**Hand-over after the visit: compact guided pneumatic cylinder**

The customer builds carton-packing machines. Small tools there must push, clamp and lift without turning. Today's cylinders with separate slides are too bulky. They want one guided pneumatic cylinder, 3,000 a year.

**Work**
- Stroke 80 mm; 121 N out and 90 N back at 6 bar. Supply 2 to 10 bar, filtered.
- Payload 64 N, its centre 50 mm in front of the tool face, plus 2.03 N m of roll, anywhere in the stroke. Some units stand upright and lift it.
- 0.8 m/s with 0.11 kg on the tool face, 0.47 m/s with 1 kg, 0.21 m/s with 6.5 kg, into the end stops every cycle.
- -5 to 60 °C, with cardboard dust.

**Room**
- Retracted, at most 75 wide, 36 high and 165 mm long, without air fittings. At most 1 kg.

**Must fit**
- Tool plates: four M5 screws on a 20 mm square; two 5 mm locating sleeves, 28 mm apart, standing out 1.2 mm.
- Machine plates: four screws, 23 mm across by 40 mm along, either M4 from above or M5 from below. Upright: two M5, 23 mm apart. Round each M5 the plate has a 9 H7 recess, 2.1 mm deep, for location.
- Their magnetic switches, one for each end position: T-slot with a 5.3 mm mouth, 6.4 mm inside, 5 mm deep.
- M5 air fittings that enter 4 mm. Hoses leave upward on some machines, to the right on others.

The customer supplies valve, throttles and guards.

**Cost**
Works cost should stay below €110. We are a pneumatics maker with a small machine shop. There is money for two simple new tools at most, and one fitter assembles by hand at a bench.

**Design reasoning**

Sizes are in mm. "Front" is the tool end.

## What the overhang and the stops ask

1. **The overhang at full stroke is the worst guide load.** The payload then sits 142 in front of the housing. This decides the guide.
2. **The stops see 0.15 J.** With about 0.355 kg of moving parts, 0.8 m/s and 0.11 kg give ½ × 0.465 × 0.8² = 0.15 J. The other two speeds in the brief give the same.
3. **Bore 16, rod 8.** 201 mm² at 6 bar gives 121 N out, and the 151 mm² left beside the rod gives 90 N back. Lifting payload and slide upright takes (6.5 + 0.355) × 9.81 = 67 N, so the cylinder needs no gearing.

## Three rods side by side

4. **One guide rod on each side of the cylinder, tied to the piston rod by a yoke plate.** Guides above and below lose: three 17 seats with 2 walls stack to 59, against 36 allowed. A piston rod alone can't resist roll.
5. **Guides 46 apart.** The machine's screws, 23 apart, pass between bore and guides. A 4.2 screw hole then leaves 1.4 of wall to the bore and 0.9 to a guide seat. Roll puts 2,030 / 46 = 44 N on each guide rod at the yoke.
6. **The bore sits 1.4 above the guides**, which brings the piston's magnet nearer the switches. About 1.7 of aluminium remains between slot and bore.

## Balls or plain bushes

7. **Ball bushes, because friction would eat the thrust.** Using all 165 of length, plain bushes 26 long could stand 45 apart. Front and rear pairs would carry 285 + 221 = 506 N, and at a friction of 0.15 that costs 76 N of the 90 N return force. Balls at 0.005 cost about 4 N, even with the bushes closer.
8. **Four compact bushes, 10 x 17 x 26.** A 1 thick spacer sets their centres 27 apart. The front pair carries 64 × 182.5 / 27 = 433 N, or 216 N a bush. With the whole roll I estimate 330 N. One ball row bears 320 N at rest. The rows stand at 45 degrees, so two share the load and bear 320 × √2 = 450 N.
9. **Guide rods of 10 hardened shafting, 139.5 long.** Bending at the front bush, from the payload alone, is 64 × 155.5 / 2 / 98 = 51 MPa. At full stroke the rods still fill the rear wipers; retracted, they end 2 inside the housing's rear face.
10. **The piston rod runs in an acetal bush with about 0.2 of play**, against 0.02 in the ball bushes, so the ball guide takes up side load first.

## Housing and yoke at this price

11. **Housing extruded in 6063-T6, 67 x 32 x 137.** One die gives the outline, both switch slots and three voids. Milling from solid would need no die, but three long bores and two undercut slots in every piece; the cost aim rules it out. A length of 118 would do for the piston, but the retracted guide rods would then stand out 17 behind, and no solid plate could carry the unit upright. The 19 more takes them in and leaves 2, which keeps them off the plate even with the 1.5 pad pressed flat. The rear cover is 25.5 long, so its cushion still meets the piston, and a slot 3 wide and 2 deep in the rear face vents each guide void to the side.
12. **Yoke from C45 bright flat, 65 x 30, sliced 10 thick.** The drawn sides need no machining beyond the corners. Steel suits threads that see many tool changes, the top two with only 1.1 to the edge. The price is moving mass.
13. **Each rod's flats sit in a 2.5 deep recess**, so no rod turns with its M5 screw.

## Stopping and sealing

14. **A TPU ring in each cover takes the blow.** Adjustable air cushions would add needles, seals and setting time. The 1.5 pad gives about 0.5, with an estimated peak of 1,100 N at 10 bar.
15. **Covers held by circlips.** The groove's flank is π/4 × (17.8² - 17²) = 22 mm², about 20 without the ring's gap, so 1,100 N presses on it with 55 MPa. Threaded covers would need cut threads in thin walls.
16. **Piston of two equal halves** round a magnet. An acetal guide ring bridges the magnet and keeps side load off it. Two U-cups seal both directions.

## Getting air in from two sides

17. **Each chamber has an M5 port on top and one at the right.** The top pair is plugged at delivery; the user can swap the plugs. Full thread is 4.2 deep, for fittings that enter 4.
18. **2 mm drillings join them.** One passes over the guide bore to the top port, and one slants down beside the cover's nose. At 0.8 m/s the air moves at 0.8 × 201 / 3.14 = 51 m/s. At 6 bar that costs about ½ × 8.3 × 51² = 10,800 Pa, or 0.1 bar, at each bend.

The unit has no cables of its own. Switch leads lie in the slots.

## Making

- Housing: extruded, sawn, machined on five faces, honed, anodised.
- Yoke: milled from both faces, tumbled, nickel plated.
- Guide rods: cut from ground, chromed shafting; ends turned, tapped and flatted.
- Piston rod: turned from 303 stainless, flats milled, ground and polished.
- Covers, piston halves and bush spacers: turned 6061-T6. Guide ring and rod bush: turned acetal. Centring sleeves: turned 303.
- Cushions: injection moulded. This mould and the extrusion die are the two new tools; the mandrel for the ball bushes is made in the shop.
- Bought: ball bushes with wipers, seals, O-rings, magnet, circlips, screws, nut, plugs.

## Assembly and service

1. Press in the rear ball bushes, wipers rearward. Add the spacers, then the front bushes with wipers forward. A ribbed mandrel sets the rows at 45 degrees.
2. Fit the rear cover with its cushion and O-ring, then its circlip.
3. Fit seal, bush, cushion and O-ring to the front cover, and slide it onto the piston rod from the piston end, so the seal never crosses the spanner flats.
4. Stack the piston on the rod; tighten the nut to 2 N m with locking compound.
5. Grease the bore, insert rod and cover from the front, set the circlip.
6. Slide in the guide rods, put on the yoke, start its screws with locking compound and run the stroke to align the rods. Tighten retracted: 3 N m in the piston rod, 5 N m in the guide rods.
7. Plug the top ports, add the sleeves, test for leaks and smooth travel at 2 bar.

For new piston or rod seals, take off the yoke and the front circlip; piston, rod and cover then come out forward.

## Check against the brief

- Stroke 80; 121 N out, 90 N back at 6 bar: stroke met; forces met by area only, 0.6 × 201 and 0.6 × 151. Friction comes off them and is to be measured. Does the buyer mean them before friction? If not, the bore must grow. The upright lift takes 67 N.
- Payload and roll: to be tested; a front bush carries an estimated 330 N against 450 N at rest. Its running life must still be worked out, for a cycle rate the buyer has to give.
- Speeds: each gives 0.15 J; cushion life to be tested.
- 2 to 10 bar: seals are rated for 10; smooth running at 2 to be tested. The full payload can't be lifted upright at 2 bar: its 67 N need 67 / 20.1 = 3.3 bar on the outward stroke and, hung tool down, 67 / 15.1 = 4.4 bar on the return, before friction. The forces asked at 6 bar fix the bore, so this is a question to the buyer: will upright units with the full payload always get more than these pressures?
- -5 to 60 °C and dust: to be tested. Wipers face outward on every guide.
- Size: met, 67 x 32 x 149 retracted against 75 x 36 x 165; sleeves in the rear face stand out 1.9 more.
- Mass: met, 955 g calculated against 1,000.
- Tool, machine, switch and fitting interfaces: met by size, upright on a solid plate too; sensing to be tested.
- Hoses upward or to the right: met.
- Two new tools, hand assembly: met, with a hand press.
- Works cost below €110: not costed. Quotes and shop times at 3,000 a year must be added up before release. The extrusion, flat-bar yoke, equal piston halves and plain cushions serve it.

Weak spots that stay open:
- Walls are down to 0.55 between switch slot and M4 counterbore, 0.8 between switch slot and circlip groove, and 0.9 beside the guide seats. What the extrusion's tolerances leave of them is to be worked out.
- The cushions, not the thrust, limit speed with heavy tools, and the steel yoke uses up part of their 0.15 J.
- Guide rods bend under load; whether the piston rod then touches its bush at full stroke is to be worked out from the yoke's sag and slope, then tested. If it does, the bush needs a wider bore.
- A vented cylinder holds nothing, and the yoke closes to 2 from the housing. Valve and guard must cover both, which the buyer has yet to confirm.

design.py (build123d, millimetres) builds the pieces and their assembly, and ends with product, the parts list, where each made piece names the folder of its shop programs. Its other words: bodies: what moves as one, the first standing still; joins: how the copies of a body hold; joints: a tree, each at 0 in the pose drawn; flexible: thin and springy; stops: copies that meet at the end of a range; order: each copy with the way it comes from, and how far; show: about six seconds of the product at work; stands: false if it is held, hung or bolted down; mounted: what a wall, door or bench holds; carries: the load of its use; yearly: how many are made in a year; spec: the ratings, loads, sizes and flows of such a product; drives: what moves each axis; tools: tool points with their payload.

FILE: design.py
"""Guided pneumatic cylinder: 16 mm bore, 80 mm stroke, double acting, with a recirculating ball guide.

x runs across the width, y from the housing's front face to its rear, z up from its underside. The yoke extends toward -y.
"""
import math

from build123d import *


# Axis
BORE, STROKE = 16, 80
AXIS_Z = 17.4
GUIDE_PITCH = 46

# Shop sizes
M5, M5_PITCH, M5_CORE, M5_CLEAR = 5, 0.8, 4.2, 5.5
POINT = 140  # drill points
BREAK = 0.2  # broken edges
LEAD = 0.3  # lead-ins, on the radius
LEAD_ANGLE = 30  # from the axis, wherever a seal or a bush goes in
FIT = 0.04  # comes off a shaft that slides in a reamed or bored hole
PLAY = 0.1  # where a turned piece only lies in its place, or a plastic one runs
FLOAT = 0.2  # round a moulded piece, or where several tolerances add up
TIGHT = 0.04  # goes on a bush that is pressed in

# Housing
HOUSING_W, HOUSING_H, HOUSING_L = 67, 32, 137  # retracted, the guide rods end 2 inside its rear face
CORNER, DATUM_CORNER = 1, 0.5  # the lower left edge has the smaller chamfer
SLOT_PITCH, SLOT_MOUTH, SLOT_DEPTH, SLOT_LIP, SLOT_R = 8, 5.3, 5, 1.6, 0.4  # T-slots for "slot 8" proximity switches
SLOT_W = 6.4  # under the lips
GUIDE_VOID = 15  # as extruded; it leaves the bushes their shoulder
VENT_W, VENT_DEPTH = 3, 2  # slots in the rear face, which vent the guide voids when a plate covers it
SEAT_D = 17  # J7, for covers and ball bushes
FRONT_SEAT, REAR_SEAT = 8.8, 6.8  # depths of the cover seats
RELIEF_D, RELIEF_L = 16.6, 3.3  # behind each seat: the airway opens here, where the piston seals pass free
MOUNT_PITCH, MOUNT_FIRST, MOUNT_STEP = 23, 22, 40
MOUNT_SINK_D = 7.5  # for ISO 4762 M4 screws from above
MOUNT_SINK = 9
MOUNT_THREAD = 12  # M5 from below
END_MOUNT_Z, END_THREAD, END_DRILL = 6.5, 12, 14.5  # two more M5 in the rear face
SLEEVE_SEAT = 2.1  # 9 H7 recesses for centring sleeves round these six threads
PORT_X, PORT_Y, PORT_MOUTH = 12.4, (12, 127), 5.5  # M5 air ports
PORT_THREAD, PORT_DRILL = 4.2, 7.4  # full thread, for fittings that enter 4; all four ports are alike
PORT_TAPER = 2  # the tap's lead ends the thread in a taper, on which a plug seats when it is flush
SIDE_PORT_Z = 27  # the open M5 ports, in the right side
CROSS_FALL, CROSS_L = 8, 13.5  # the drilling from a side port's floor falls, and meets the top port below its plug
AIRWAY_D, AIRWAY_ANGLE, AIRWAY_L = 2, 27, 14  # slants from each top port into the relief
AIRWAY_Z, AIRWAY_TURN = 29.4, 15  # it crosses the port's axis here, clear of the full thread, and is turned toward the cover

# Yoke plate
YOKE_W, YOKE_H, YOKE_T, YOKE_GAP = 65, 30, 10, 2
TOOL_SQUARE, TOOL_MOUTH = 20, 5.2  # four M5 for the tool
LOCATOR_PITCH, LOCATOR_D, LOCATOR_DEPTH = 28, 5, 1.3  # 5 H7, for the tool's centring sleeves
LOCATOR_PILOT_D, LOCATOR_PILOT = 4.8, 1.8
HEAD_SINK_D, HEAD_SINK = 10, 4
ROD_RECESS, RECESS_R, FLATS_PLAY = 2.5, 1.25, 0.3  # each recess takes its rod's flats, so no rod turns with its screw

# Yoke screws, ISO 14580 M5 x 12 with a T25 socket
HEAD_D, HEAD_H, HEAD_DRAFT, HEAD_R = 8.5, 3.7, 5, 0.4
STAR_OUT, STAR_IN, STAR_LOBE_R, STAR_DEPTH, STAR_EDGE = 4.5, 3.25, 0.4, 1.6, 0.15
SCREW_L = 12

# Rods
GUIDE_D, GUIDE_L, GUIDE_CHAMFER = 10, 139.5, 0.8  # h6 shafting; at full stroke it still fills the rear wiper
GUIDE_FLATS_AF, GUIDE_FLATS_L = 8, 4  # they end before the wiper
ROD_D = 8
ROD_THREAD, ROD_DRILL = 11, 13  # M5 in each rod's front end
FLATS_AF, FLATS_L = 7, 7.5  # 5 of them stand clear of the yoke, for a spanner 4 thick
STUD_L, STUD_THREAD, STUD_CHAMFER = 18.2, 7, 0.5  # carries the piston and its nut

# Guide
BALL_BUSH_L, BALL_D, BALL_ROWS, BALLS_IN_ROW = 26, 2, 4, 8  # compact ball bush 10 x 17 x 26
BALL_PLAY, BALL_TURN = 0.02, 45  # its play on the rod; its rows stand so that two of them share a load from above or from the side
BUSH_IN = 0.5  # from the housing's face to the front bush
SPACER_T, SPACER_BORE = 1, 12
WIPER_D, WIPER_T, WIPER_WALL, WIPER_HEEL_D, WIPER_LIP_T, WIPER_TIGHT = 15, 3, 0.8, 11.5, 0.6, 0.2  # comes fitted in one end of each bush

# Piston
PISTON_D, PISTON_BORE = 15.6, 5.1  # the bore passes over the M5 thread
LAND, INNER_LAND = 1.3, 0.8  # the flanks of the seal's groove; the outer one takes the cushion's blow
RING_BORE, RING_SEAT = 13.5, 0.6  # the guide ring bridges the magnet, on a step of each half
CUP_BORE, CUP_H, CUP_GROOVE = 11, 2.4, 2.65  # U-cup 16 x 11 x 2.4
MAGNET_D, MAGNET_BORE, MAGNET_T = 13, 9, 2.5
JOINT_CORD, JOINT_CHAMFER = 1, 1  # O-ring 5 x 1 in the vee between the halves
NUT_AF, NUT_H = 8, 4.7  # ISO 4032 M5
LIP_PRESS = 0.2  # each sealing lip reaches this far past its face before fitting

# Covers
CLIP_T, CLIP_EDGE, CLIP_SLOT, CLIP_GROOVE_D = 1, 1.2, 1.1, 17.8  # DIN 472 17 x 1
CLIP_B, CLIP_LUG, CLIP_HOLE, CLIP_GAP = 2.1, 3.9, 1.7, 4.4
ORING_BORE, ORING_CORD, ORING_ROOT, ORING_GROOVE = 14, 1.5, 14.6, 2  # O-ring 14 x 1.5
ORING_LAND = 0.8  # between the groove and the cover's cone
COLLAR_D, NOSE_D = 15.8, 14.4  # air flows round the nose
COVER_LIP, COVER_LIP_BORE = 2.3, 9.6  # keeps the rod seal behind the spanner flats
ROD_SEAL_D, ROD_SEAL_H, ROD_SEAL_ROOM, ROD_WIPER_L = 11, 2.8, 3, 0.7
ROD_BUSH_D, ROD_BUSH_BORE, ROD_BUSH_L = 12, 8.2, 4
NUT_POCKET_D, COVER_FLOOR = 10, 1.2

# Cushions: a pad on the cover's nose, and a spigot whose bead snaps into its bore
PAD_D, PAD_T, SPIGOT_L = 14.2, 1.5, 1.4
BEAD_D, BEAD_L = 12.6, 0.6
NOTCHES, NOTCH_W, NOTCH_DEPTH = 4, 1.5, 0.6

# Plugs and sleeves
PLUG_KEY = 2.5
PLUG_L, PLUG_SOCKET, PLUG_POINT = 5, 2, 0.6  # ISO 4026 M5 x 5
SLEEVE_D, SLEEVE_FIT, SLEEVE_BORE, SLEEVE_L = 9, 0.01, 6.4, 4  # 9 h7, pushed in by hand

# Sizes and places that follow
GUIDE_Z = HOUSING_H / 2
GUIDE_X = (-GUIDE_PITCH / 2, GUIDE_PITCH / 2)
MOUNTS = [(side * MOUNT_PITCH / 2, MOUNT_FIRST + row * MOUNT_STEP) for row in (0, 1) for side in (-1, 1)]
END_MOUNTS = [(x, END_MOUNT_Z) for x, _ in MOUNTS[:2]]
AXIS_RISE = AXIS_Z - GUIDE_Z
YOKE_RODS = [(0, AXIS_RISE), *[(x, 0) for x in GUIDE_X]]
RECESSES = [(ROD_D + PLAY, FLATS_AF + FLATS_PLAY, YOKE_RODS[:1]), (GUIDE_D + PLAY, GUIDE_FLATS_AF + FLATS_PLAY, YOKE_RODS[1:])]  # the play lets the rods align before they are tightened
TOOL_HOLES = [(i * TOOL_SQUARE / 2, AXIS_RISE + j * TOOL_SQUARE / 2) for i, j in ((-1, -1), (1, -1), (1, 1), (-1, 1))]
LOCATORS = [(side * LOCATOR_PITCH / 2, AXIS_RISE) for side in (-1, 1)]
YOKE_Y = -YOKE_GAP - YOKE_T
ROD_Y = -YOKE_GAP - ROD_RECESS
AIRWAYS = [Pos(PORT_X, y, AIRWAY_Z) * Rot(Z=side * AIRWAY_TURN) * Rot(Y=AIRWAY_ANGLE) for y, side in zip(PORT_Y, (1, -1))]  # each is drilled along its -z
CROSS_WAYS = [Pos(HOUSING_W / 2 - PORT_DRILL, y, SIDE_PORT_Z) * Rot(Y=90 - CROSS_FALL) for y in PORT_Y]
BUSH_SEAT = BUSH_IN + 2 * BALL_BUSH_L + SPACER_T
COVER_IN = CLIP_EDGE + CLIP_T  # from each end of the housing to its cover
FRONT_HEAD, REAR_HEAD = FRONT_SEAT - COVER_IN - FLOAT, REAR_SEAT - COVER_IN - FLOAT
ROD_BUSH_AT = COVER_LIP + ROD_SEAL_ROOM
FRONT_CUSHION_AT = ROD_BUSH_AT + ROD_BUSH_L
CUSHION_T = SPIGOT_L + PAD_T
SNAP_D, SNAP_W = BEAD_D + FLOAT, BEAD_L + FLOAT  # the bead's groove
HUB_D, HUB_L = MAGNET_BORE - FLOAT, (MAGNET_T + FLOAT) / 2
LANDS_L = LAND + CUP_GROOVE + INNER_LAND
HALF_L = LANDS_L + RING_SEAT + HUB_L
RING_L = 2 * (RING_SEAT + HUB_L) - FLOAT
PISTON_Y = COVER_IN + FRONT_CUSHION_AT + CUSHION_T + STROKE  # its front face, retracted
PISTON_MID, PISTON_END = PISTON_Y + HALF_L, PISTON_Y + 2 * HALF_L
REAR_CUSHION_AT = HOUSING_L - COVER_IN - PISTON_END - CUSHION_T
FRONT_COVER_L, REAR_COVER_L = FRONT_CUSHION_AT + SPIGOT_L, REAR_CUSHION_AT + SPIGOT_L
ROD_L = PISTON_Y - ROD_Y  # to the piston's shoulder

LOW = (Align.CENTER, Align.CENTER, Align.MIN)
HIGH = (Align.CENTER, Align.CENTER, Align.MAX)


def lead_length(rise=LEAD):
    return rise / math.tan(math.radians(LEAD_ANGLE))


def point_length(d):
    return d / 2 / math.tan(math.radians(POINT / 2))


def groove_at(head):
    """The middle of a cover's O-ring groove, from its outer face."""
    return head - ORING_LAND - ORING_GROOVE / 2


def turned(*corners):
    """A solid about z, from the (diameter, z) corners of its half section."""
    with BuildPart() as solid:
        with BuildSketch(Plane.XZ):
            with BuildLine():
                Polyline(*[(d / 2, z) for d, z in corners], close=True)
            make_face()
        revolve(axis=Axis.Z)
    return solid.part


def drilled(d, depth):
    """A blind hole below z = 0, with the drill's point."""
    return turned((0, 0), (d, 0), (d, -depth), (0, -depth - point_length(d)))


def countersink(d, width):
    """The 45 degree chamfer at the mouth of a hole."""
    return turned((0, 0), (d + 2 * width, 0), (d, -width), (0, -width))


def lead_in(d, rise=LEAD):
    """The shallow cone that leads a seal or a bush into a bore."""
    return turned((0, 0), (d + 2 * rise, 0), (d, -lead_length(rise)), (0, -lead_length(rise)))


def tapped(thread, depth, mouth=M5_CLEAR):
    """A blind M5 hole below z = 0."""
    with BuildPart() as hole:
        add(drilled(M5_CORE, depth))
        Cylinder(M5 / 2, thread, align=HIGH)
        add(countersink(M5, (mouth - M5) / 2))
    return hole.part


def port():
    """An M5 air port below z = 0, its thread ending in the taper."""
    with BuildPart() as hole:
        add(tapped(PORT_THREAD, PORT_DRILL, PORT_MOUTH))
        with Locations((0, 0, -PORT_THREAD)):
            Cone(M5_CORE / 2, M5 / 2, PORT_TAPER, align=HIGH)
    return hole.part


def groove(root, start, width):
    """An outside groove about z."""
    return turned((root, start), (2 * root, start), (2 * root, start + width), (root, start + width))


def housing_outline():
    """The extrusion's outline with its two sensor slots, as (x, z)."""
    ledge = (SLOT_W - SLOT_MOUTH) / 2
    flank = [(SLOT_MOUTH / 2, 0), (SLOT_MOUTH / 2, -SLOT_LIP), (SLOT_W / 2, -SLOT_LIP - ledge), (SLOT_W / 2, -SLOT_DEPTH)]
    with BuildSketch() as outline:
        Rectangle(HOUSING_W, HOUSING_H, align=(Align.CENTER, Align.MIN))
        datum, *others = outline.vertices().sort_by(Axis((0, 0, 0), (1, 1, 0)))
        chamfer(others, CORNER)
        chamfer(outline.vertices().sort_by_distance(datum)[0], DATUM_CORNER)
        with Locations((-SLOT_PITCH / 2, HOUSING_H), (SLOT_PITCH / 2, HOUSING_H)):
            Polygon(*[(-x, z) for x, z in flank], *flank[::-1], align=None, mode=Mode.SUBTRACT)
        fillet(outline.vertices().filter_by_position(Axis.X, -SLOT_PITCH, SLOT_PITCH), SLOT_R)
    return outline.sketch


def make_housing():
    front = Plane.XZ
    rear = Plane((0, HOUSING_L, 0), x_dir=(-1, 0, 0), z_dir=(0, 1, 0))
    top = Plane.XY.offset(HOUSING_H)
    underside = Plane((0, 0, 0), x_dir=(-1, 0, 0), z_dir=(0, 0, -1))
    right = Plane.YZ.offset(HOUSING_W / 2)
    guides = [(x, GUIDE_Z) for x in GUIDE_X]
    outline, end_hole, air_port = housing_outline(), tapped(END_THREAD, END_DRILL), port()
    with BuildPart() as housing:
        with BuildSketch(front):
            add(outline)
            with Locations((0, AXIS_Z)):
                Circle(BORE / 2, mode=Mode.SUBTRACT)
            with Locations(*guides):
                Circle(GUIDE_VOID / 2, mode=Mode.SUBTRACT)
        extrude(amount=-HOUSING_L)
        # Each end: the cover's seat with its circlip groove, a cone that stops the cover, the relief, and a cone that leads the piston seals in
        for end, depth in ((front, FRONT_SEAT), (rear, REAR_SEAT)):
            with Locations(end * Pos(0, AXIS_Z)):
                Hole(SEAT_D / 2, depth)
                add(lead_in(SEAT_D), mode=Mode.SUBTRACT)
                with Locations((0, 0, -CLIP_EDGE)):
                    Cylinder(CLIP_GROOVE_D / 2, CLIP_SLOT, align=HIGH, mode=Mode.SUBTRACT)
                with Locations((0, 0, -CLIP_EDGE - CLIP_SLOT)):  # leads the O-ring out of the groove; the circlip bears on the other flank
                    add(lead_in(SEAT_D), mode=Mode.SUBTRACT)
                with Locations((0, 0, -depth)):
                    add(lead_in(RELIEF_D, (SEAT_D - RELIEF_D) / 2), mode=Mode.SUBTRACT)
                    Hole(RELIEF_D / 2, RELIEF_L)
                with Locations((0, 0, -depth - RELIEF_L)):
                    add(lead_in(BORE, (RELIEF_D - BORE) / 2), mode=Mode.SUBTRACT)
        # Seats of the ball bushes
        with Locations(front), Locations(*guides):
            Hole(SEAT_D / 2, BUSH_SEAT)
            add(lead_in(SEAT_D), mode=Mode.SUBTRACT)
        with Locations(rear), Locations(*guides):
            add(lead_in(GUIDE_VOID), mode=Mode.SUBTRACT)
        # Mounting holes
        with Locations(top), Locations(*MOUNTS):
            CounterBoreHole(M5_CORE / 2, MOUNT_SINK_D / 2, MOUNT_SINK, HOUSING_H)
        with Locations(underside), Locations(*MOUNTS):
            Hole(M5 / 2, MOUNT_THREAD)
        with Locations(rear), Locations(*END_MOUNTS):
            add(end_hole, mode=Mode.SUBTRACT)
        with Locations(*[underside * Pos(at) for at in MOUNTS], *[rear * Pos(at) for at in END_MOUNTS]):
            Hole(SLEEVE_D / 2, SLEEVE_SEAT)
            add(countersink(SLEEVE_D, LEAD), mode=Mode.SUBTRACT)
        # Vents, from each guide void to the side
        with Locations(*[(side * HOUSING_W / 2, HOUSING_L, GUIDE_Z) for side in (-1, 1)]):
            Box(HOUSING_W - GUIDE_PITCH, 2 * VENT_DEPTH, VENT_W, mode=Mode.SUBTRACT)
        # Air: side port, over the guide bore to the top port, and down into the bore
        with Locations(*[top * Pos(PORT_X, y) for y in PORT_Y], *[right * Pos(y, SIDE_PORT_Z) for y in PORT_Y]):
            add(air_port, mode=Mode.SUBTRACT)
        for places, length in ((CROSS_WAYS, CROSS_L), (AIRWAYS, AIRWAY_L)):
            with Locations(*places):
                Cylinder(AIRWAY_D / 2, length, align=HIGH, mode=Mode.SUBTRACT)
    return housing.part


def recess(d, width):
    """A round recess with two flats, that rises from z = 0, with its lead-in."""
    with BuildPart() as pocket:
        with BuildSketch() as outline:
            Circle(d / 2)
            Rectangle(width, 2 * d, mode=Mode.INTERSECT)
            fillet(outline.vertices().filter_by(lambda v: abs(v.X) > 0 and abs(v.Y) > 0), RECESS_R)
        extrude(amount=ROD_RECESS)
        extrude(offset(outline.sketch, LEAD, mode=Mode.PRIVATE), amount=LEAD, taper=45)
    return pocket.part


def flats(af, d, length):
    """What two flats take off a rod's end at z = 0."""
    with BuildPart() as cut:
        with GridLocations(af + d, 0, 2, 1):
            Box(d, d, length, align=LOW)
    return cut.part


def make_yoke_plate():
    """The tool face is z = 0; the rods come from below."""
    with BuildPart() as yoke:
        with BuildSketch() as outline:
            Rectangle(YOKE_W, YOKE_H)
            chamfer(outline.vertices(), CORNER)
        extrude(amount=-YOKE_T)
        with Locations(*YOKE_RODS):
            CounterBoreHole(M5_CLEAR / 2, HEAD_SINK_D / 2, HEAD_SINK, YOKE_T)
        for d, width, places in RECESSES:
            with Locations(*[(x, y, -YOKE_T) for x, y in places]):
                add(recess(d, width), mode=Mode.SUBTRACT)
        with Locations(*TOOL_HOLES):
            CounterSinkHole(M5 / 2, TOOL_MOUTH / 2, YOKE_T, 90)
        with Locations(*LOCATORS):
            add(drilled(LOCATOR_PILOT_D, LOCATOR_PILOT), mode=Mode.SUBTRACT)
            CounterSinkHole(LOCATOR_D / 2, LOCATOR_D / 2 + BREAK, LOCATOR_DEPTH, 90)
    return yoke.part


def make_guide_rod():
    with BuildPart() as rod:
        Cylinder(GUIDE_D / 2, GUIDE_L, align=LOW)
        chamfer(rod.edges().sort_by(Axis.Z)[-1], GUIDE_CHAMFER)  # leads it between the balls
        chamfer(rod.edges().sort_by(Axis.Z)[0], LEAD)
        add(flats(GUIDE_FLATS_AF, GUIDE_D, GUIDE_FLATS_L), mode=Mode.SUBTRACT)
        with Locations(Rot(X=180)):
            add(tapped(ROD_THREAD, ROD_DRILL), mode=Mode.SUBTRACT)
    return rod.part


def make_piston_rod():
    d = ROD_D - FIT
    with BuildPart() as rod:
        add(turned((0, 0), (d, 0), (d, ROD_L - lead_length()), (d - 2 * LEAD, ROD_L), (0, ROD_L)))  # the cone leads it through the rod seal
        chamfer(rod.edges().sort_by(Axis.Z)[0], LEAD)
        with Locations((0, 0, ROD_L)):
            Cylinder((PISTON_BORE - FIT) / 2, STUD_L - STUD_THREAD, align=LOW)
            Cylinder(M5 / 2, STUD_L, align=LOW)
        chamfer(rod.edges().sort_by(Axis.Z)[-1], STUD_CHAMFER)
        add(flats(FLATS_AF, ROD_D, FLATS_L), mode=Mode.SUBTRACT)
        with Locations(Rot(X=180)):
            add(tapped(ROD_THREAD, ROD_DRILL), mode=Mode.SUBTRACT)
    return rod.part


def make_piston_half():
    """z = 0 is the face that meets the cushion; two halves stand hub to hub."""
    with BuildPart() as half:
        Cylinder(PISTON_D / 2, LANDS_L, align=LOW)
        chamfer(half.edges().sort_by(Axis.Z)[0], LEAD)
        for d, length in ((RING_BORE - FIT, LANDS_L + RING_SEAT), (HUB_D, HALF_L)):
            Cylinder(d / 2, length, align=LOW)
            chamfer(half.edges().sort_by(Axis.Z)[-1], BREAK)
        add(groove(CUP_BORE, LAND, CUP_GROOVE), mode=Mode.SUBTRACT)
        with Locations((0, 0, HALF_L)):
            CounterSinkHole(PISTON_BORE / 2, PISTON_BORE / 2 + JOINT_CHAMFER, HALF_L, 90)
        with Locations(Rot(X=180)):
            add(countersink(PISTON_BORE, BREAK), mode=Mode.SUBTRACT)
    return half.part


def cover_body(head, length):
    """What both covers share. z = 0 bears on the circlip; the cone behind the head stops in the housing."""
    d = SEAT_D - FIT
    collar = head + lead_length((d - COLLAR_D) / 2)
    with BuildPart() as cover:
        add(turned((0, 0), (d, 0), (d, head), (COLLAR_D, collar), (NOSE_D, collar), (NOSE_D, length), (0, length)))
        chamfer(cover.edges().sort_by(Axis.Z)[-1], BREAK)
        add(groove(ORING_ROOT, groove_at(head) - ORING_GROOVE / 2, ORING_GROOVE), mode=Mode.SUBTRACT)
        with Locations((0, 0, length)):  # the cushion's seat
            Hole(ROD_BUSH_D / 2, SPIGOT_L)
            add(lead_in(ROD_BUSH_D, BREAK), mode=Mode.SUBTRACT)
        with Locations((0, 0, length - SPIGOT_L)):
            Cylinder(SNAP_D / 2, SNAP_W, align=LOW, mode=Mode.SUBTRACT)
    return cover.part


def make_front_cover():
    with BuildPart() as cover:
        add(cover_body(FRONT_HEAD, FRONT_COVER_L))
        with Locations((0, 0, FRONT_COVER_L)):
            Hole(COVER_LIP_BORE / 2, FRONT_COVER_L)
            Hole(ROD_SEAL_D / 2, FRONT_COVER_L - COVER_LIP)
            Hole(ROD_BUSH_D / 2, FRONT_COVER_L - ROD_BUSH_AT)
    return cover.part


def make_rear_cover():
    with BuildPart() as cover:
        add(cover_body(REAR_HEAD, REAR_COVER_L))
        with Locations((0, 0, REAR_COVER_L)):
            Hole(NUT_POCKET_D / 2, REAR_COVER_L - COVER_FLOOR)
    return cover.part


def make_cushion_ring():
    with BuildPart() as cushion:
        add(turned((NUT_POCKET_D, 0), (ROD_BUSH_D, 0), (BEAD_D, BEAD_L - BREAK), (BEAD_D, BEAD_L), (ROD_BUSH_D, BEAD_L),
                   (ROD_BUSH_D, SPIGOT_L), (PAD_D, SPIGOT_L), (PAD_D, CUSHION_T), (NUT_POCKET_D, CUSHION_T)))
        with Locations((0, 0, CUSHION_T)), PolarLocations(NUT_POCKET_D / 2, NOTCHES):  # let air under the resting piston
            Box(PAD_D / 2, NOTCH_W, NOTCH_DEPTH, align=HIGH, mode=Mode.SUBTRACT)
    return cushion.part


def ring(d, bore, length, edge=0):
    """A plain ring that stands on z = 0, its outer edges chamfered."""
    with BuildPart() as plain:
        Cylinder(d / 2, length, align=LOW)
        if edge:
            chamfer(plain.edges().filter_by(GeomType.CIRCLE), edge)
        Cylinder(bore / 2, length, align=LOW, mode=Mode.SUBTRACT)
    return plain.part


def make_guide_ring():
    return ring(BORE - PLAY, RING_BORE, RING_L, LEAD)


def make_rod_bush():
    return ring(ROD_BUSH_D + TIGHT, ROD_BUSH_BORE, ROD_BUSH_L, LEAD)


def make_bush_spacer():
    return ring(SEAT_D - PLAY, SPACER_BORE, SPACER_T)


def make_centring_sleeve():
    return ring(SLEEVE_D - SLEEVE_FIT, SLEEVE_BORE, SLEEVE_L, LEAD)


# Bought parts


def make_magnet_ring():
    return ring(MAGNET_D, MAGNET_BORE, MAGNET_T, BREAK)


def make_ball_bush():
    """Its wiper sits in the end at z = 0."""
    track = BALLS_IN_ROW * (BALL_D + PLAY)
    circle = (GUIDE_D + BALL_PLAY + BALL_D) / 2
    with BuildPart() as bush:
        add(ring(SEAT_D + TIGHT, GUIDE_D + FIT, BALL_BUSH_L, LEAD))
        Cylinder(WIPER_D / 2, WIPER_T, align=LOW, mode=Mode.SUBTRACT)
        with Locations((0, 0, BALL_BUSH_L / 2)), PolarLocations(GUIDE_D / 2, BALL_ROWS, BALL_TURN):  # the loaded ball rows, open to the rod
            Box(1.8 * BALL_D, BALL_D + BREAK, track + BREAK, mode=Mode.SUBTRACT)
        for k in range(BALLS_IN_ROW):
            with Locations((0, 0, (BALL_BUSH_L - track) / 2 + (k + 0.5) * (BALL_D + PLAY))), PolarLocations(circle, BALL_ROWS, BALL_TURN):
                Sphere(BALL_D / 2, rotation=(0, 90, 0))
    return bush.part


def make_guide_wiper():
    """A rubber-covered steel cup, open toward z = 0, where its lip points."""
    d, lip, web = WIPER_D + WIPER_TIGHT, GUIDE_D - 2 * LIP_PRESS, WIPER_T - WIPER_WALL
    return turned((d, 0), (d, WIPER_T - LEAD), (d - 2 * LEAD, WIPER_T), (WIPER_HEEL_D, WIPER_T), (lip, 2 * LEAD), (lip, LEAD), (lip + 2 * WIPER_LIP_T, LEAD),
                  (WIPER_HEEL_D + 2 * WIPER_LIP_T, web), (d - 2 * WIPER_WALL, web), (d - 2 * WIPER_WALL, 0))


def u_cup(bore, d, height):
    """The corners of a U-cup's section, heel on z = 0, lips up toward the pressure, at their size before fitting."""
    w = d - bore
    return [(bore + 0.1 * w, 0), (d - 0.1 * w, 0), (d - 0.05 * w, 0.4 * height), (d + 2 * LIP_PRESS, 0.85 * height), (d - 0.1 * w, height), (d - 0.3 * w, height),
            (d - 0.45 * w, 0.5 * height), (bore + 0.45 * w, 0.5 * height), (bore + 0.3 * w, height), (bore + 0.1 * w, height), (bore - 2 * LIP_PRESS, 0.85 * height), (bore + 0.05 * w, 0.4 * height)]


def make_piston_seal():
    return turned(*u_cup(CUP_BORE, BORE, CUP_H))


def make_rod_seal():
    """A U-cup with a wiper lip below its heel."""
    wiper = [(ROD_D + LEAD, 0), (ROD_D - LIP_PRESS, -ROD_WIPER_L), (ROD_D + 2 * LEAD, -ROD_WIPER_L), (COVER_LIP_BORE - LEAD, 0)]
    return turned(*wiper, *u_cup(ROD_D, ROD_SEAL_D, ROD_SEAL_H)[1:])


def o_ring(bore, cord):
    with BuildPart() as seal:
        Torus((bore + cord) / 2, cord / 2)
    return seal.part


def make_cover_o_ring():
    return o_ring(ORING_BORE, ORING_CORD)


def make_piston_o_ring():
    return o_ring(M5, JOINT_CORD)


def make_circlip():
    outer = CLIP_GROOVE_D / 2
    reach, across = outer - CLIP_LUG + CLIP_HOLE, CLIP_GAP / 2 + CLIP_HOLE
    turn = math.asin(across / reach)
    with BuildPart() as clip:
        with BuildSketch() as flat:
            Circle(outer + CLIP_B)
            with Locations((0, -0.2 * CLIP_B)):
                Circle(outer - 0.8 * CLIP_B, mode=Mode.SUBTRACT)  # off centre: the ring thins toward its lugs
            with Locations(Rot(Z=math.degrees(turn))), Locations((-CLIP_GAP / 4, -outer)):
                Rectangle(2 * CLIP_HOLE + CLIP_GAP / 2, 2 * CLIP_LUG)
            mirror(about=Plane.YZ)
            Circle(outer, mode=Mode.INTERSECT)
            Rectangle(CLIP_GAP, 2 * outer, align=(Align.CENTER, Align.MAX), mode=Mode.SUBTRACT)
            fillet(flat.vertices(), 0.2 * CLIP_B)
            with Locations(*[(side * across, -reach * math.cos(turn)) for side in (-1, 1)]):
                Circle(CLIP_HOLE / 2, mode=Mode.SUBTRACT)  # for the pliers
        extrude(amount=CLIP_T)
    return clip.part


def make_yoke_screw():
    crown = HEAD_D - 2 * HEAD_H * math.tan(math.radians(HEAD_DRAFT))
    # The hexalobular socket: six lobes, and between them six flutes that touch both neighbours
    lobe_at, half = STAR_OUT / 2 - STAR_LOBE_R, math.radians(30)
    a, b = STAR_IN / 2 - lobe_at * math.cos(half), lobe_at * math.sin(half)
    flute_r = (a * a + b * b - STAR_LOBE_R**2) / (2 * (STAR_LOBE_R - a))
    lobe, flute = Vector(0, lobe_at), Vector(0, STAR_IN / 2 + flute_r).rotate(Axis.Z, 30)
    meet = lobe + (flute - lobe).normalized() * STAR_LOBE_R
    before = Vector(-meet.X, meet.Y)
    with BuildPart() as socket:
        with BuildSketch(Plane.XY.offset(HEAD_H)):
            with BuildLine():
                for angle in range(0, 360, 60):
                    ThreePointArc(*[p.rotate(Axis.Z, angle) for p in (before, Vector(0, STAR_OUT / 2), meet)])
                    ThreePointArc(*[p.rotate(Axis.Z, angle) for p in (meet, Vector(0, STAR_IN / 2).rotate(Axis.Z, 30), before.rotate(Axis.Z, 60))])
            make_face()
        extrude(amount=-HEAD_H)
        with Locations((0, 0, HEAD_H)):
            add(drilled(STAR_OUT + PLAY, STAR_DEPTH), mode=Mode.INTERSECT)
    with BuildPart() as screw:
        Cone(HEAD_D / 2, crown / 2, HEAD_H, align=LOW)
        fillet(screw.edges().sort_by(Axis.Z)[-1], HEAD_R)
        Cylinder(M5 / 2, SCREW_L, align=HIGH)
        chamfer(screw.edges().sort_by(Axis.Z)[0], 0.75 * M5_PITCH)
        add(socket.part, mode=Mode.SUBTRACT)
        chamfer(screw.faces().sort_by(Axis.Z)[-1].inner_wires()[0].edges(), STAR_EDGE)
    return screw.part


def make_piston_nut():
    corners = NUT_AF / math.cos(math.radians(30))
    bevel = (corners - NUT_AF) / 2 * math.tan(math.radians(30))
    with BuildPart() as nut:
        with BuildSketch():
            RegularPolygon(NUT_AF / 2, 6, major_radius=False)
        extrude(amount=NUT_H)
        add(turned((M5, 0), (NUT_AF - BREAK, 0), (corners + BREAK, 1.5 * bevel), (corners + BREAK, NUT_H - 1.5 * bevel), (NUT_AF - BREAK, NUT_H), (M5, NUT_H)), mode=Mode.INTERSECT)
    return nut.part


def make_port_plug():
    with BuildPart() as plug:
        Cylinder(M5 / 2, PLUG_L, align=HIGH)
        chamfer(plug.edges().sort_by(Axis.Z)[-1], (M5 - M5_CORE) / 2)
        chamfer(plug.edges().sort_by(Axis.Z)[0], PLUG_POINT)
        with BuildSketch():
            RegularPolygon(PLUG_KEY / 2, 6, major_radius=False, rotation=30)
        extrude(amount=-PLUG_SOCKET, mode=Mode.SUBTRACT)
        add(countersink(PLUG_KEY - PLAY, LEAD), mode=Mode.SUBTRACT)
    return plug.part


def rearward(y, x=0, z=AXIS_Z):
    """A place on the piston's axis, or a guide's, with the piece's z toward the rear."""
    return Location((x, y, z), (-90, 0, 0))


def forward(y, x=0, z=AXIS_Z):
    return Location((x, y, z), (90, 0, 0))


if __name__ == "__main__":
    ball_bush, spacer, wiper, guide_rod = make_ball_bush(), make_bush_spacer(), make_guide_wiper(), make_guide_rod()
    half, cup, cushion = make_piston_half(), make_piston_seal(), make_cushion_ring()
    cover_seal, circlip = make_cover_o_ring(), make_circlip()
    screw, plug, sleeve = make_yoke_screw(), make_port_plug(), make_centring_sleeve()
    rear_y = HOUSING_L - COVER_IN
    bushes = [way(y, x, GUIDE_Z) for way, y in ((rearward, BUSH_IN), (forward, BUSH_SEAT)) for x in GUIDE_X]  # wipers outward, the grease shut in between them
    assembly = Compound(children=[
        Location() * make_housing(),  # Housing-1
        *[place * ball_bush for place in bushes],  # Ball bush
        *[rearward(BUSH_IN + BALL_BUSH_L, x, GUIDE_Z) * spacer for x in GUIDE_X],  # Bush spacer
        *[place * wiper for place in bushes],  # Guide wiper
        rearward(COVER_IN) * make_front_cover(),  # Front cover-1
        rearward(COVER_IN + COVER_LIP) * make_rod_seal(),  # Rod seal-1
        rearward(COVER_IN + ROD_BUSH_AT) * make_rod_bush(),  # Rod bush-1
        rearward(COVER_IN + FRONT_CUSHION_AT) * cushion,  # Cushion ring-1
        rearward(COVER_IN + groove_at(FRONT_HEAD)) * cover_seal,  # Cover O-ring-1
        forward(COVER_IN) * circlip,  # Circlip-1
        forward(rear_y) * make_rear_cover(),  # Rear cover-1
        forward(rear_y - REAR_CUSHION_AT) * cushion,  # Cushion ring-2
        forward(rear_y - groove_at(REAR_HEAD)) * cover_seal,  # Cover O-ring-2
        forward(rear_y + CLIP_T) * circlip,  # Circlip-2
        *[Location((PORT_X, y, HOUSING_H)) * plug for y in PORT_Y],  # Port plug
        *[rearward(HOUSING_L - SLEEVE_SEAT, x, z) * sleeve for x, z in END_MOUNTS],  # Centring sleeve
        rearward(ROD_Y) * make_piston_rod(),  # Piston rod-1
        rearward(PISTON_Y) * half,  # Piston half-1
        forward(PISTON_END) * half,  # Piston half-2
        forward(PISTON_Y + LAND + CUP_GROOVE) * cup,  # Piston seal-1
        rearward(PISTON_END - LAND - CUP_GROOVE) * cup,  # Piston seal-2
        rearward(PISTON_MID) * make_piston_o_ring(),  # Piston O-ring-1
        rearward(PISTON_MID - MAGNET_T / 2) * make_magnet_ring(),  # Magnet ring-1
        rearward(PISTON_MID - RING_L / 2) * make_guide_ring(),  # Guide ring-1
        rearward(PISTON_END) * make_piston_nut(),  # Piston nut-1
        *[rearward(ROD_Y, x, GUIDE_Z) * guide_rod for x in GUIDE_X],  # Guide rod
        forward(YOKE_Y, z=GUIDE_Z) * make_yoke_plate(),  # Yoke plate-1
        *[forward(YOKE_Y + HEAD_SINK, x, GUIDE_Z + rise) * screw for x, rise in YOKE_RODS],  # Yoke screw
    ])

# Ratings: 121 N out and 90 N back at 6 bar, 0.8 m/s, 0.15 J into each cushion; 64 N of payload 50 in front of the yoke, and 2.03 N m of roll.
# The 0.15 J limit the speed at the stops, which the exhaust throttles set: 0.8 m/s with up to 0.11 kg on the yoke, 0.47 m/s with 1 kg, 0.21 m/s with the full 6.5 kg.
# With 10 bar behind that blow, a cushion of 90 Shore A gives about 0.5 of its 1.5 and stops the slide with 1100 N. Stud and nut clear the rear cover even with the pad flat.
# A ball bush bears 320 N at rest on one row, 450 N on two. At full stroke the payload asks 220 N of a front bush, and 330 N together with the whole roll.
# About the middle between its bushes the guide bears 1280 N sideways, 29 N m of roll or 17 N m of pitch on single rows.
WORKING_BAR, HIGHEST_BAR = 6, 10
THRUST = {bar: round(bar / 10 * math.pi * BORE**2 / 4) for bar in (WORKING_BAR, HIGHEST_BAR)}
PAYLOAD_N, PAYLOAD_AT, ROLL_NM, IMPACT_N = 64, [0, YOKE_Y - 50, AXIS_Z], 2.03, 1100
FROM_FRONT, FROM_REAR = [0, -1, 0], [0, 1, 0]
SEALED_BUSH = "linear ball bush 10 x 17 x 26, compact, with an NBR wiper in one end, greased for life, 416 N"

product = {
    "name": "Guided pneumatic cylinder 16 x 80 with ball guide",
    "yearly": 3000,
    "pieces": {
        "Housing": {"folder": "housing", "material": "aluminium 6063-T6", "finish": "#dedede anodised aluminium"},
        "Yoke plate": {"folder": "yoke_plate", "material": "steel C45", "finish": "#d8d8d8 matt nickel"},
        "Guide rod": {"folder": "guide_rod", "material": "hardened shaft steel", "finish": "chrome"},
        "Piston rod": {"folder": "piston_rod", "material": "stainless steel 303", "finish": "polished stainless steel"},
        "Piston half": {"folder": "piston_half", "material": "aluminium 6061-T6", "finish": "aluminium"},
        "Front cover": {"folder": "front_cover", "material": "aluminium 6061-T6", "finish": "silver anodised aluminium"},
        "Rear cover": {"folder": "rear_cover", "material": "aluminium 6061-T6", "finish": "silver anodised aluminium"},
        "Guide ring": {"folder": "guide_ring", "material": "acetal (POM)", "finish": "white plastic"},
        "Rod bush": {"folder": "rod_bush", "material": "acetal (POM)", "finish": "white plastic"},
        "Cushion ring": {"folder": "cushion_ring", "material": "TPU", "finish": "#d8a23a plastic"},
        "Bush spacer": {"folder": "bush_spacer", "material": "aluminium 6061-T6", "finish": "aluminium"},
        "Centring sleeve": {"folder": "centring_sleeve", "material": "stainless steel 303", "finish": "stainless steel"},
        "Ball bush": {"bought": SEALED_BUSH, "material": "bearing steel", "finish": "ground steel", "grams": 8.4},  # steel races in a plastic body
        "Guide wiper": {"bought": SEALED_BUSH, "material": "rubber NBR", "finish": "black rubber", "grams": 0.5},
        "Rod seal": {"bought": "pneumatic rod seal with wiper lip 8 x 11 x 2.8, NBR u-cup, 10 bar", "material": "rubber NBR", "finish": "black rubber", "grams": 0.15},
        "Piston seal": {"bought": "pneumatic piston seal 11 x 16 x 2.4, NBR u-cup, 10 bar", "material": "rubber NBR", "finish": "black rubber", "grams": 0.3},
        "Cover O-ring": {"bought": "ORING 14x1.5", "material": "rubber NBR"},
        "Piston O-ring": {"bought": "ORING 5x1", "material": "rubber NBR"},
        "Magnet ring": {"bought": "ring magnet 13 x 9 x 2.5, magnetised along, bonded neodymium", "material": "neodymium magnet", "finish": "dark grey", "grams": 1},
        "Circlip": {"bought": "bore circlip DIN 472 17 x 1, groove 17.8 x 1.1", "material": "spring steel", "finish": "blackened spring steel", "grams": 0.65, "flexible": True},
        "Piston nut": {"bought": "ISO4032 M5"},  # 2 N m, against the rod's flats
        "Port plug": {"bought": "ISO4026 M5x5", "finish": "zinc steel"},  # tightened on the thread's taper, 1 N m
        "Yoke screw": {"bought": "hexalobular socket cheese head screw ISO 14580 M5x12, T25, 8.8", "material": "steel", "finish": "zinc steel", "grams": 2.9,
                       "threads": [{"male": True, "d": M5, "pitch": M5_PITCH, "from": [0, 0, 0], "to": [0, 0, -SCREW_L]}]},
    },
    "bodies": {
        "housing": ["Housing-1"],
        "slide": ["Yoke plate-1", "Yoke screw-1", "Yoke screw-2", "Yoke screw-3", "Guide rod-1", "Guide rod-2", "Piston rod-1", "Piston half-1", "Piston half-2",
                  "Piston seal-1", "Piston seal-2", "Piston O-ring-1", "Magnet ring-1", "Guide ring-1", "Piston nut-1"],
    },
    "joins": [
        *[[f"Ball bush-{k}", "Housing-1", "press"] for k in (1, 2, 3, 4)],
        *[[f"Centring sleeve-{k}", "Housing-1", "rests"] for k in (1, 2)],  # supplied loose, for whichever two recesses the user mounts by
        *[[f"Circlip-{k}", "Housing-1", "snap"] for k in (1, 2)],
        ["Rod bush-1", "Front cover-1", "press"],
        ["Cushion ring-1", "Front cover-1", "snap"],
        ["Cushion ring-2", "Rear cover-1", "snap"],
        *[[f"Port plug-{k}", "Housing-1", "glue"] for k in (1, 2)],  # thread sealant, which a key undoes
        *[[f"Yoke screw-{k}", rod, "glue"] for k, rod in enumerate(("Piston rod-1", "Guide rod-1", "Guide rod-2"), 1)],  # medium locking compound on the thread
        ["Piston nut-1", "Piston rod-1", "glue"],  # the same compound
    ],
    "joints": [{"name": "stroke", "type": "slide", "on": "housing", "moves": "slide", "at": [0, 0, AXIS_Z], "axis": FROM_FRONT, "range": [0, STROKE]}],
    "stops": [{"joint": "stroke", "at": 0, "between": ["Piston half-2", "Cushion ring-2"]},
              {"joint": "stroke", "at": STROKE, "between": ["Piston half-1", "Cushion ring-1"]}],
    # Air is the only supply: 2 to 10 bar from a 5/2 valve outside. The rear port extends the yoke, the front port retracts it.
    # There are no cables: switches for the slots, which feel the piston's magnet, are sold apart.
    # The yoke closes to 2 from the housing, and a vented cylinder holds nothing: guard and check valves belong to the machine.
    # The forces are those of the outward stroke; back, the rod leaves 90 N at 6 bar and 151 N at 10 bar
    "drives": [{"joint": "stroke", "by": ["Housing-1", "Piston half-2"], "rated": THRUST[WORKING_BAR], "peak": THRUST[HIGHEST_BAR], "speed": 800, "brake": False}],
    "tools": [{"on": "Yoke plate-1", "at": PAYLOAD_AT, "payload_kg": round(PAYLOAD_N / 9.81, 1)}],
    "order": [
        {"put": ["Housing-1"]},
        # The ball bushes are pressed by their shells, on a mandrel whose ribs set the turn of their rows
        {"put": ["Ball bush-3", "Guide wiper-3", "Ball bush-4", "Guide wiper-4"], "from": FROM_FRONT, "travel": 60},
        {"put": ["Bush spacer-1", "Bush spacer-2"], "from": FROM_FRONT, "travel": 35},
        {"put": ["Ball bush-1", "Guide wiper-1", "Ball bush-2", "Guide wiper-2"], "from": FROM_FRONT, "travel": 35},
        {"group": "rear end", "steps": [
            {"put": ["Rear cover-1"]},
            {"put": ["Cushion ring-2"], "from": FROM_FRONT, "travel": 10},
            {"put": ["Cover O-ring-2"], "from": FROM_FRONT, "travel": 35}]},
        {"put": ["@rear end"], "from": FROM_REAR, "travel": 40},
        {"put": ["Circlip-2"], "from": FROM_REAR, "travel": 10},
        {"group": "gland", "steps": [
            {"put": ["Front cover-1"]},
            {"put": ["Rod seal-1"], "from": FROM_REAR, "travel": 15},
            {"put": ["Rod bush-1"], "from": FROM_REAR, "travel": 15},
            {"put": ["Cushion ring-1"], "from": FROM_REAR, "travel": 10},
            {"put": ["Cover O-ring-1"], "from": FROM_REAR, "travel": 15}]},
        {"group": "front half", "steps": [{"put": ["Piston half-1"]}, {"put": ["Piston seal-1"], "from": FROM_FRONT, "travel": 10}]},
        {"group": "rear half", "steps": [{"put": ["Piston half-2"]}, {"put": ["Piston seal-2"], "from": FROM_REAR, "travel": 10}]},
        {"group": "piston and rod", "steps": [
            {"put": ["Piston rod-1"]},
            {"put": ["@gland"], "from": FROM_REAR, "travel": 120},
            {"put": ["@front half"], "from": FROM_REAR, "travel": 25},
            {"put": ["Piston O-ring-1"], "from": FROM_REAR, "travel": 20},
            {"put": ["Magnet ring-1"], "from": FROM_REAR, "travel": 20},
            {"put": ["Guide ring-1"], "from": FROM_REAR, "travel": 20},
            {"put": ["@rear half"], "from": FROM_REAR, "travel": 20},
            {"put": ["Piston nut-1"], "from": FROM_REAR, "travel": 10}]},
        {"put": ["@piston and rod"], "from": FROM_FRONT, "travel": 120},
        {"put": ["Circlip-1"], "from": FROM_FRONT, "travel": 15},
        {"put": ["Guide rod-1", "Guide rod-2"], "from": FROM_FRONT, "travel": 145},
        {"put": ["Yoke plate-1"], "from": FROM_FRONT, "travel": 170},
        # Tightened retracted, 3 N m in the piston rod and 5 N m in the guide rods, whose rear ends rest on a stop that reaches 2 into the guide voids; the yoke holds each rod by its flats
        {"put": ["Yoke screw-1", "Yoke screw-2", "Yoke screw-3"], "from": FROM_FRONT, "travel": 195},
        {"put": ["Port plug-1", "Port plug-2"], "from": [0, 0, 1], "travel": 10},
        {"put": ["Centring sleeve-1", "Centring sleeve-2"], "from": FROM_REAR, "travel": 10},
    ],
    "show": [{"move": {"stroke": STROKE}, "seconds": 1.5}, {"move": {"stroke": STROKE}, "seconds": 0.6}, {"move": {"stroke": 0}, "seconds": 1.5},
             {"move": {"stroke": 0}, "seconds": 0.4}, {"move": {"stroke": STROKE}, "seconds": 1}, {"move": {"stroke": 0}, "seconds": 1}],
    "stands": False,
    "mounted": ["Housing-1"],  # bolted to the machine
    "carries": [{"on": ["Yoke plate-1"], "newtons": PAYLOAD_N}],
    "spec": {
        "grams": 955,
        "size": [HOUSING_W, YOKE_T + YOKE_GAP + HOUSING_L + SLEEVE_L - SLEEVE_SEAT, HOUSING_H],  # over the sleeves in the rear face
        "mates": [["Housing-1", "M5"], ["Yoke plate-1", "M5"]],
        "work": [{"drive": "stroke", "by": "fluid", "out": "stroke", "travel": STROKE, "newtons": 85, "rated": THRUST[WORKING_BAR]}],  # loaded to 70%
        "loads": [{"in": "Housing-1", "bar": HIGHEST_BAR}, {"on": "Yoke plate-1", "newtons": PAYLOAD_N, "way": [0, 0, -1], "at": PAYLOAD_AT},
                  {"on": "Yoke plate-1", "newtons": PAYLOAD_N, "way": [0, 0, -1], "at": [1000 * ROLL_NM / PAYLOAD_N, YOKE_Y, GUIDE_Z]},
                  {"joint": "stroke", "newtons": IMPACT_N}],
        "flows": [{"of": "air", "bar": HIGHEST_BAR, "in": [HOUSING_W / 2 - 1, y, SIDE_PORT_Z], "out": [0, HOUSING_L / 2, AXIS_Z + (BORE + ROD_D) / 4],
                   "open": {"stroke": at}, "shut": {"stroke": STROKE - at}, "bore": AIRWAY_D}
                  for y, at in zip(PORT_Y, (0, STROKE))],  # the bore is that of the drillings; round a cover's nose it is a ring 1.1 wide in the relief and 0.8 in the bore
    },
}
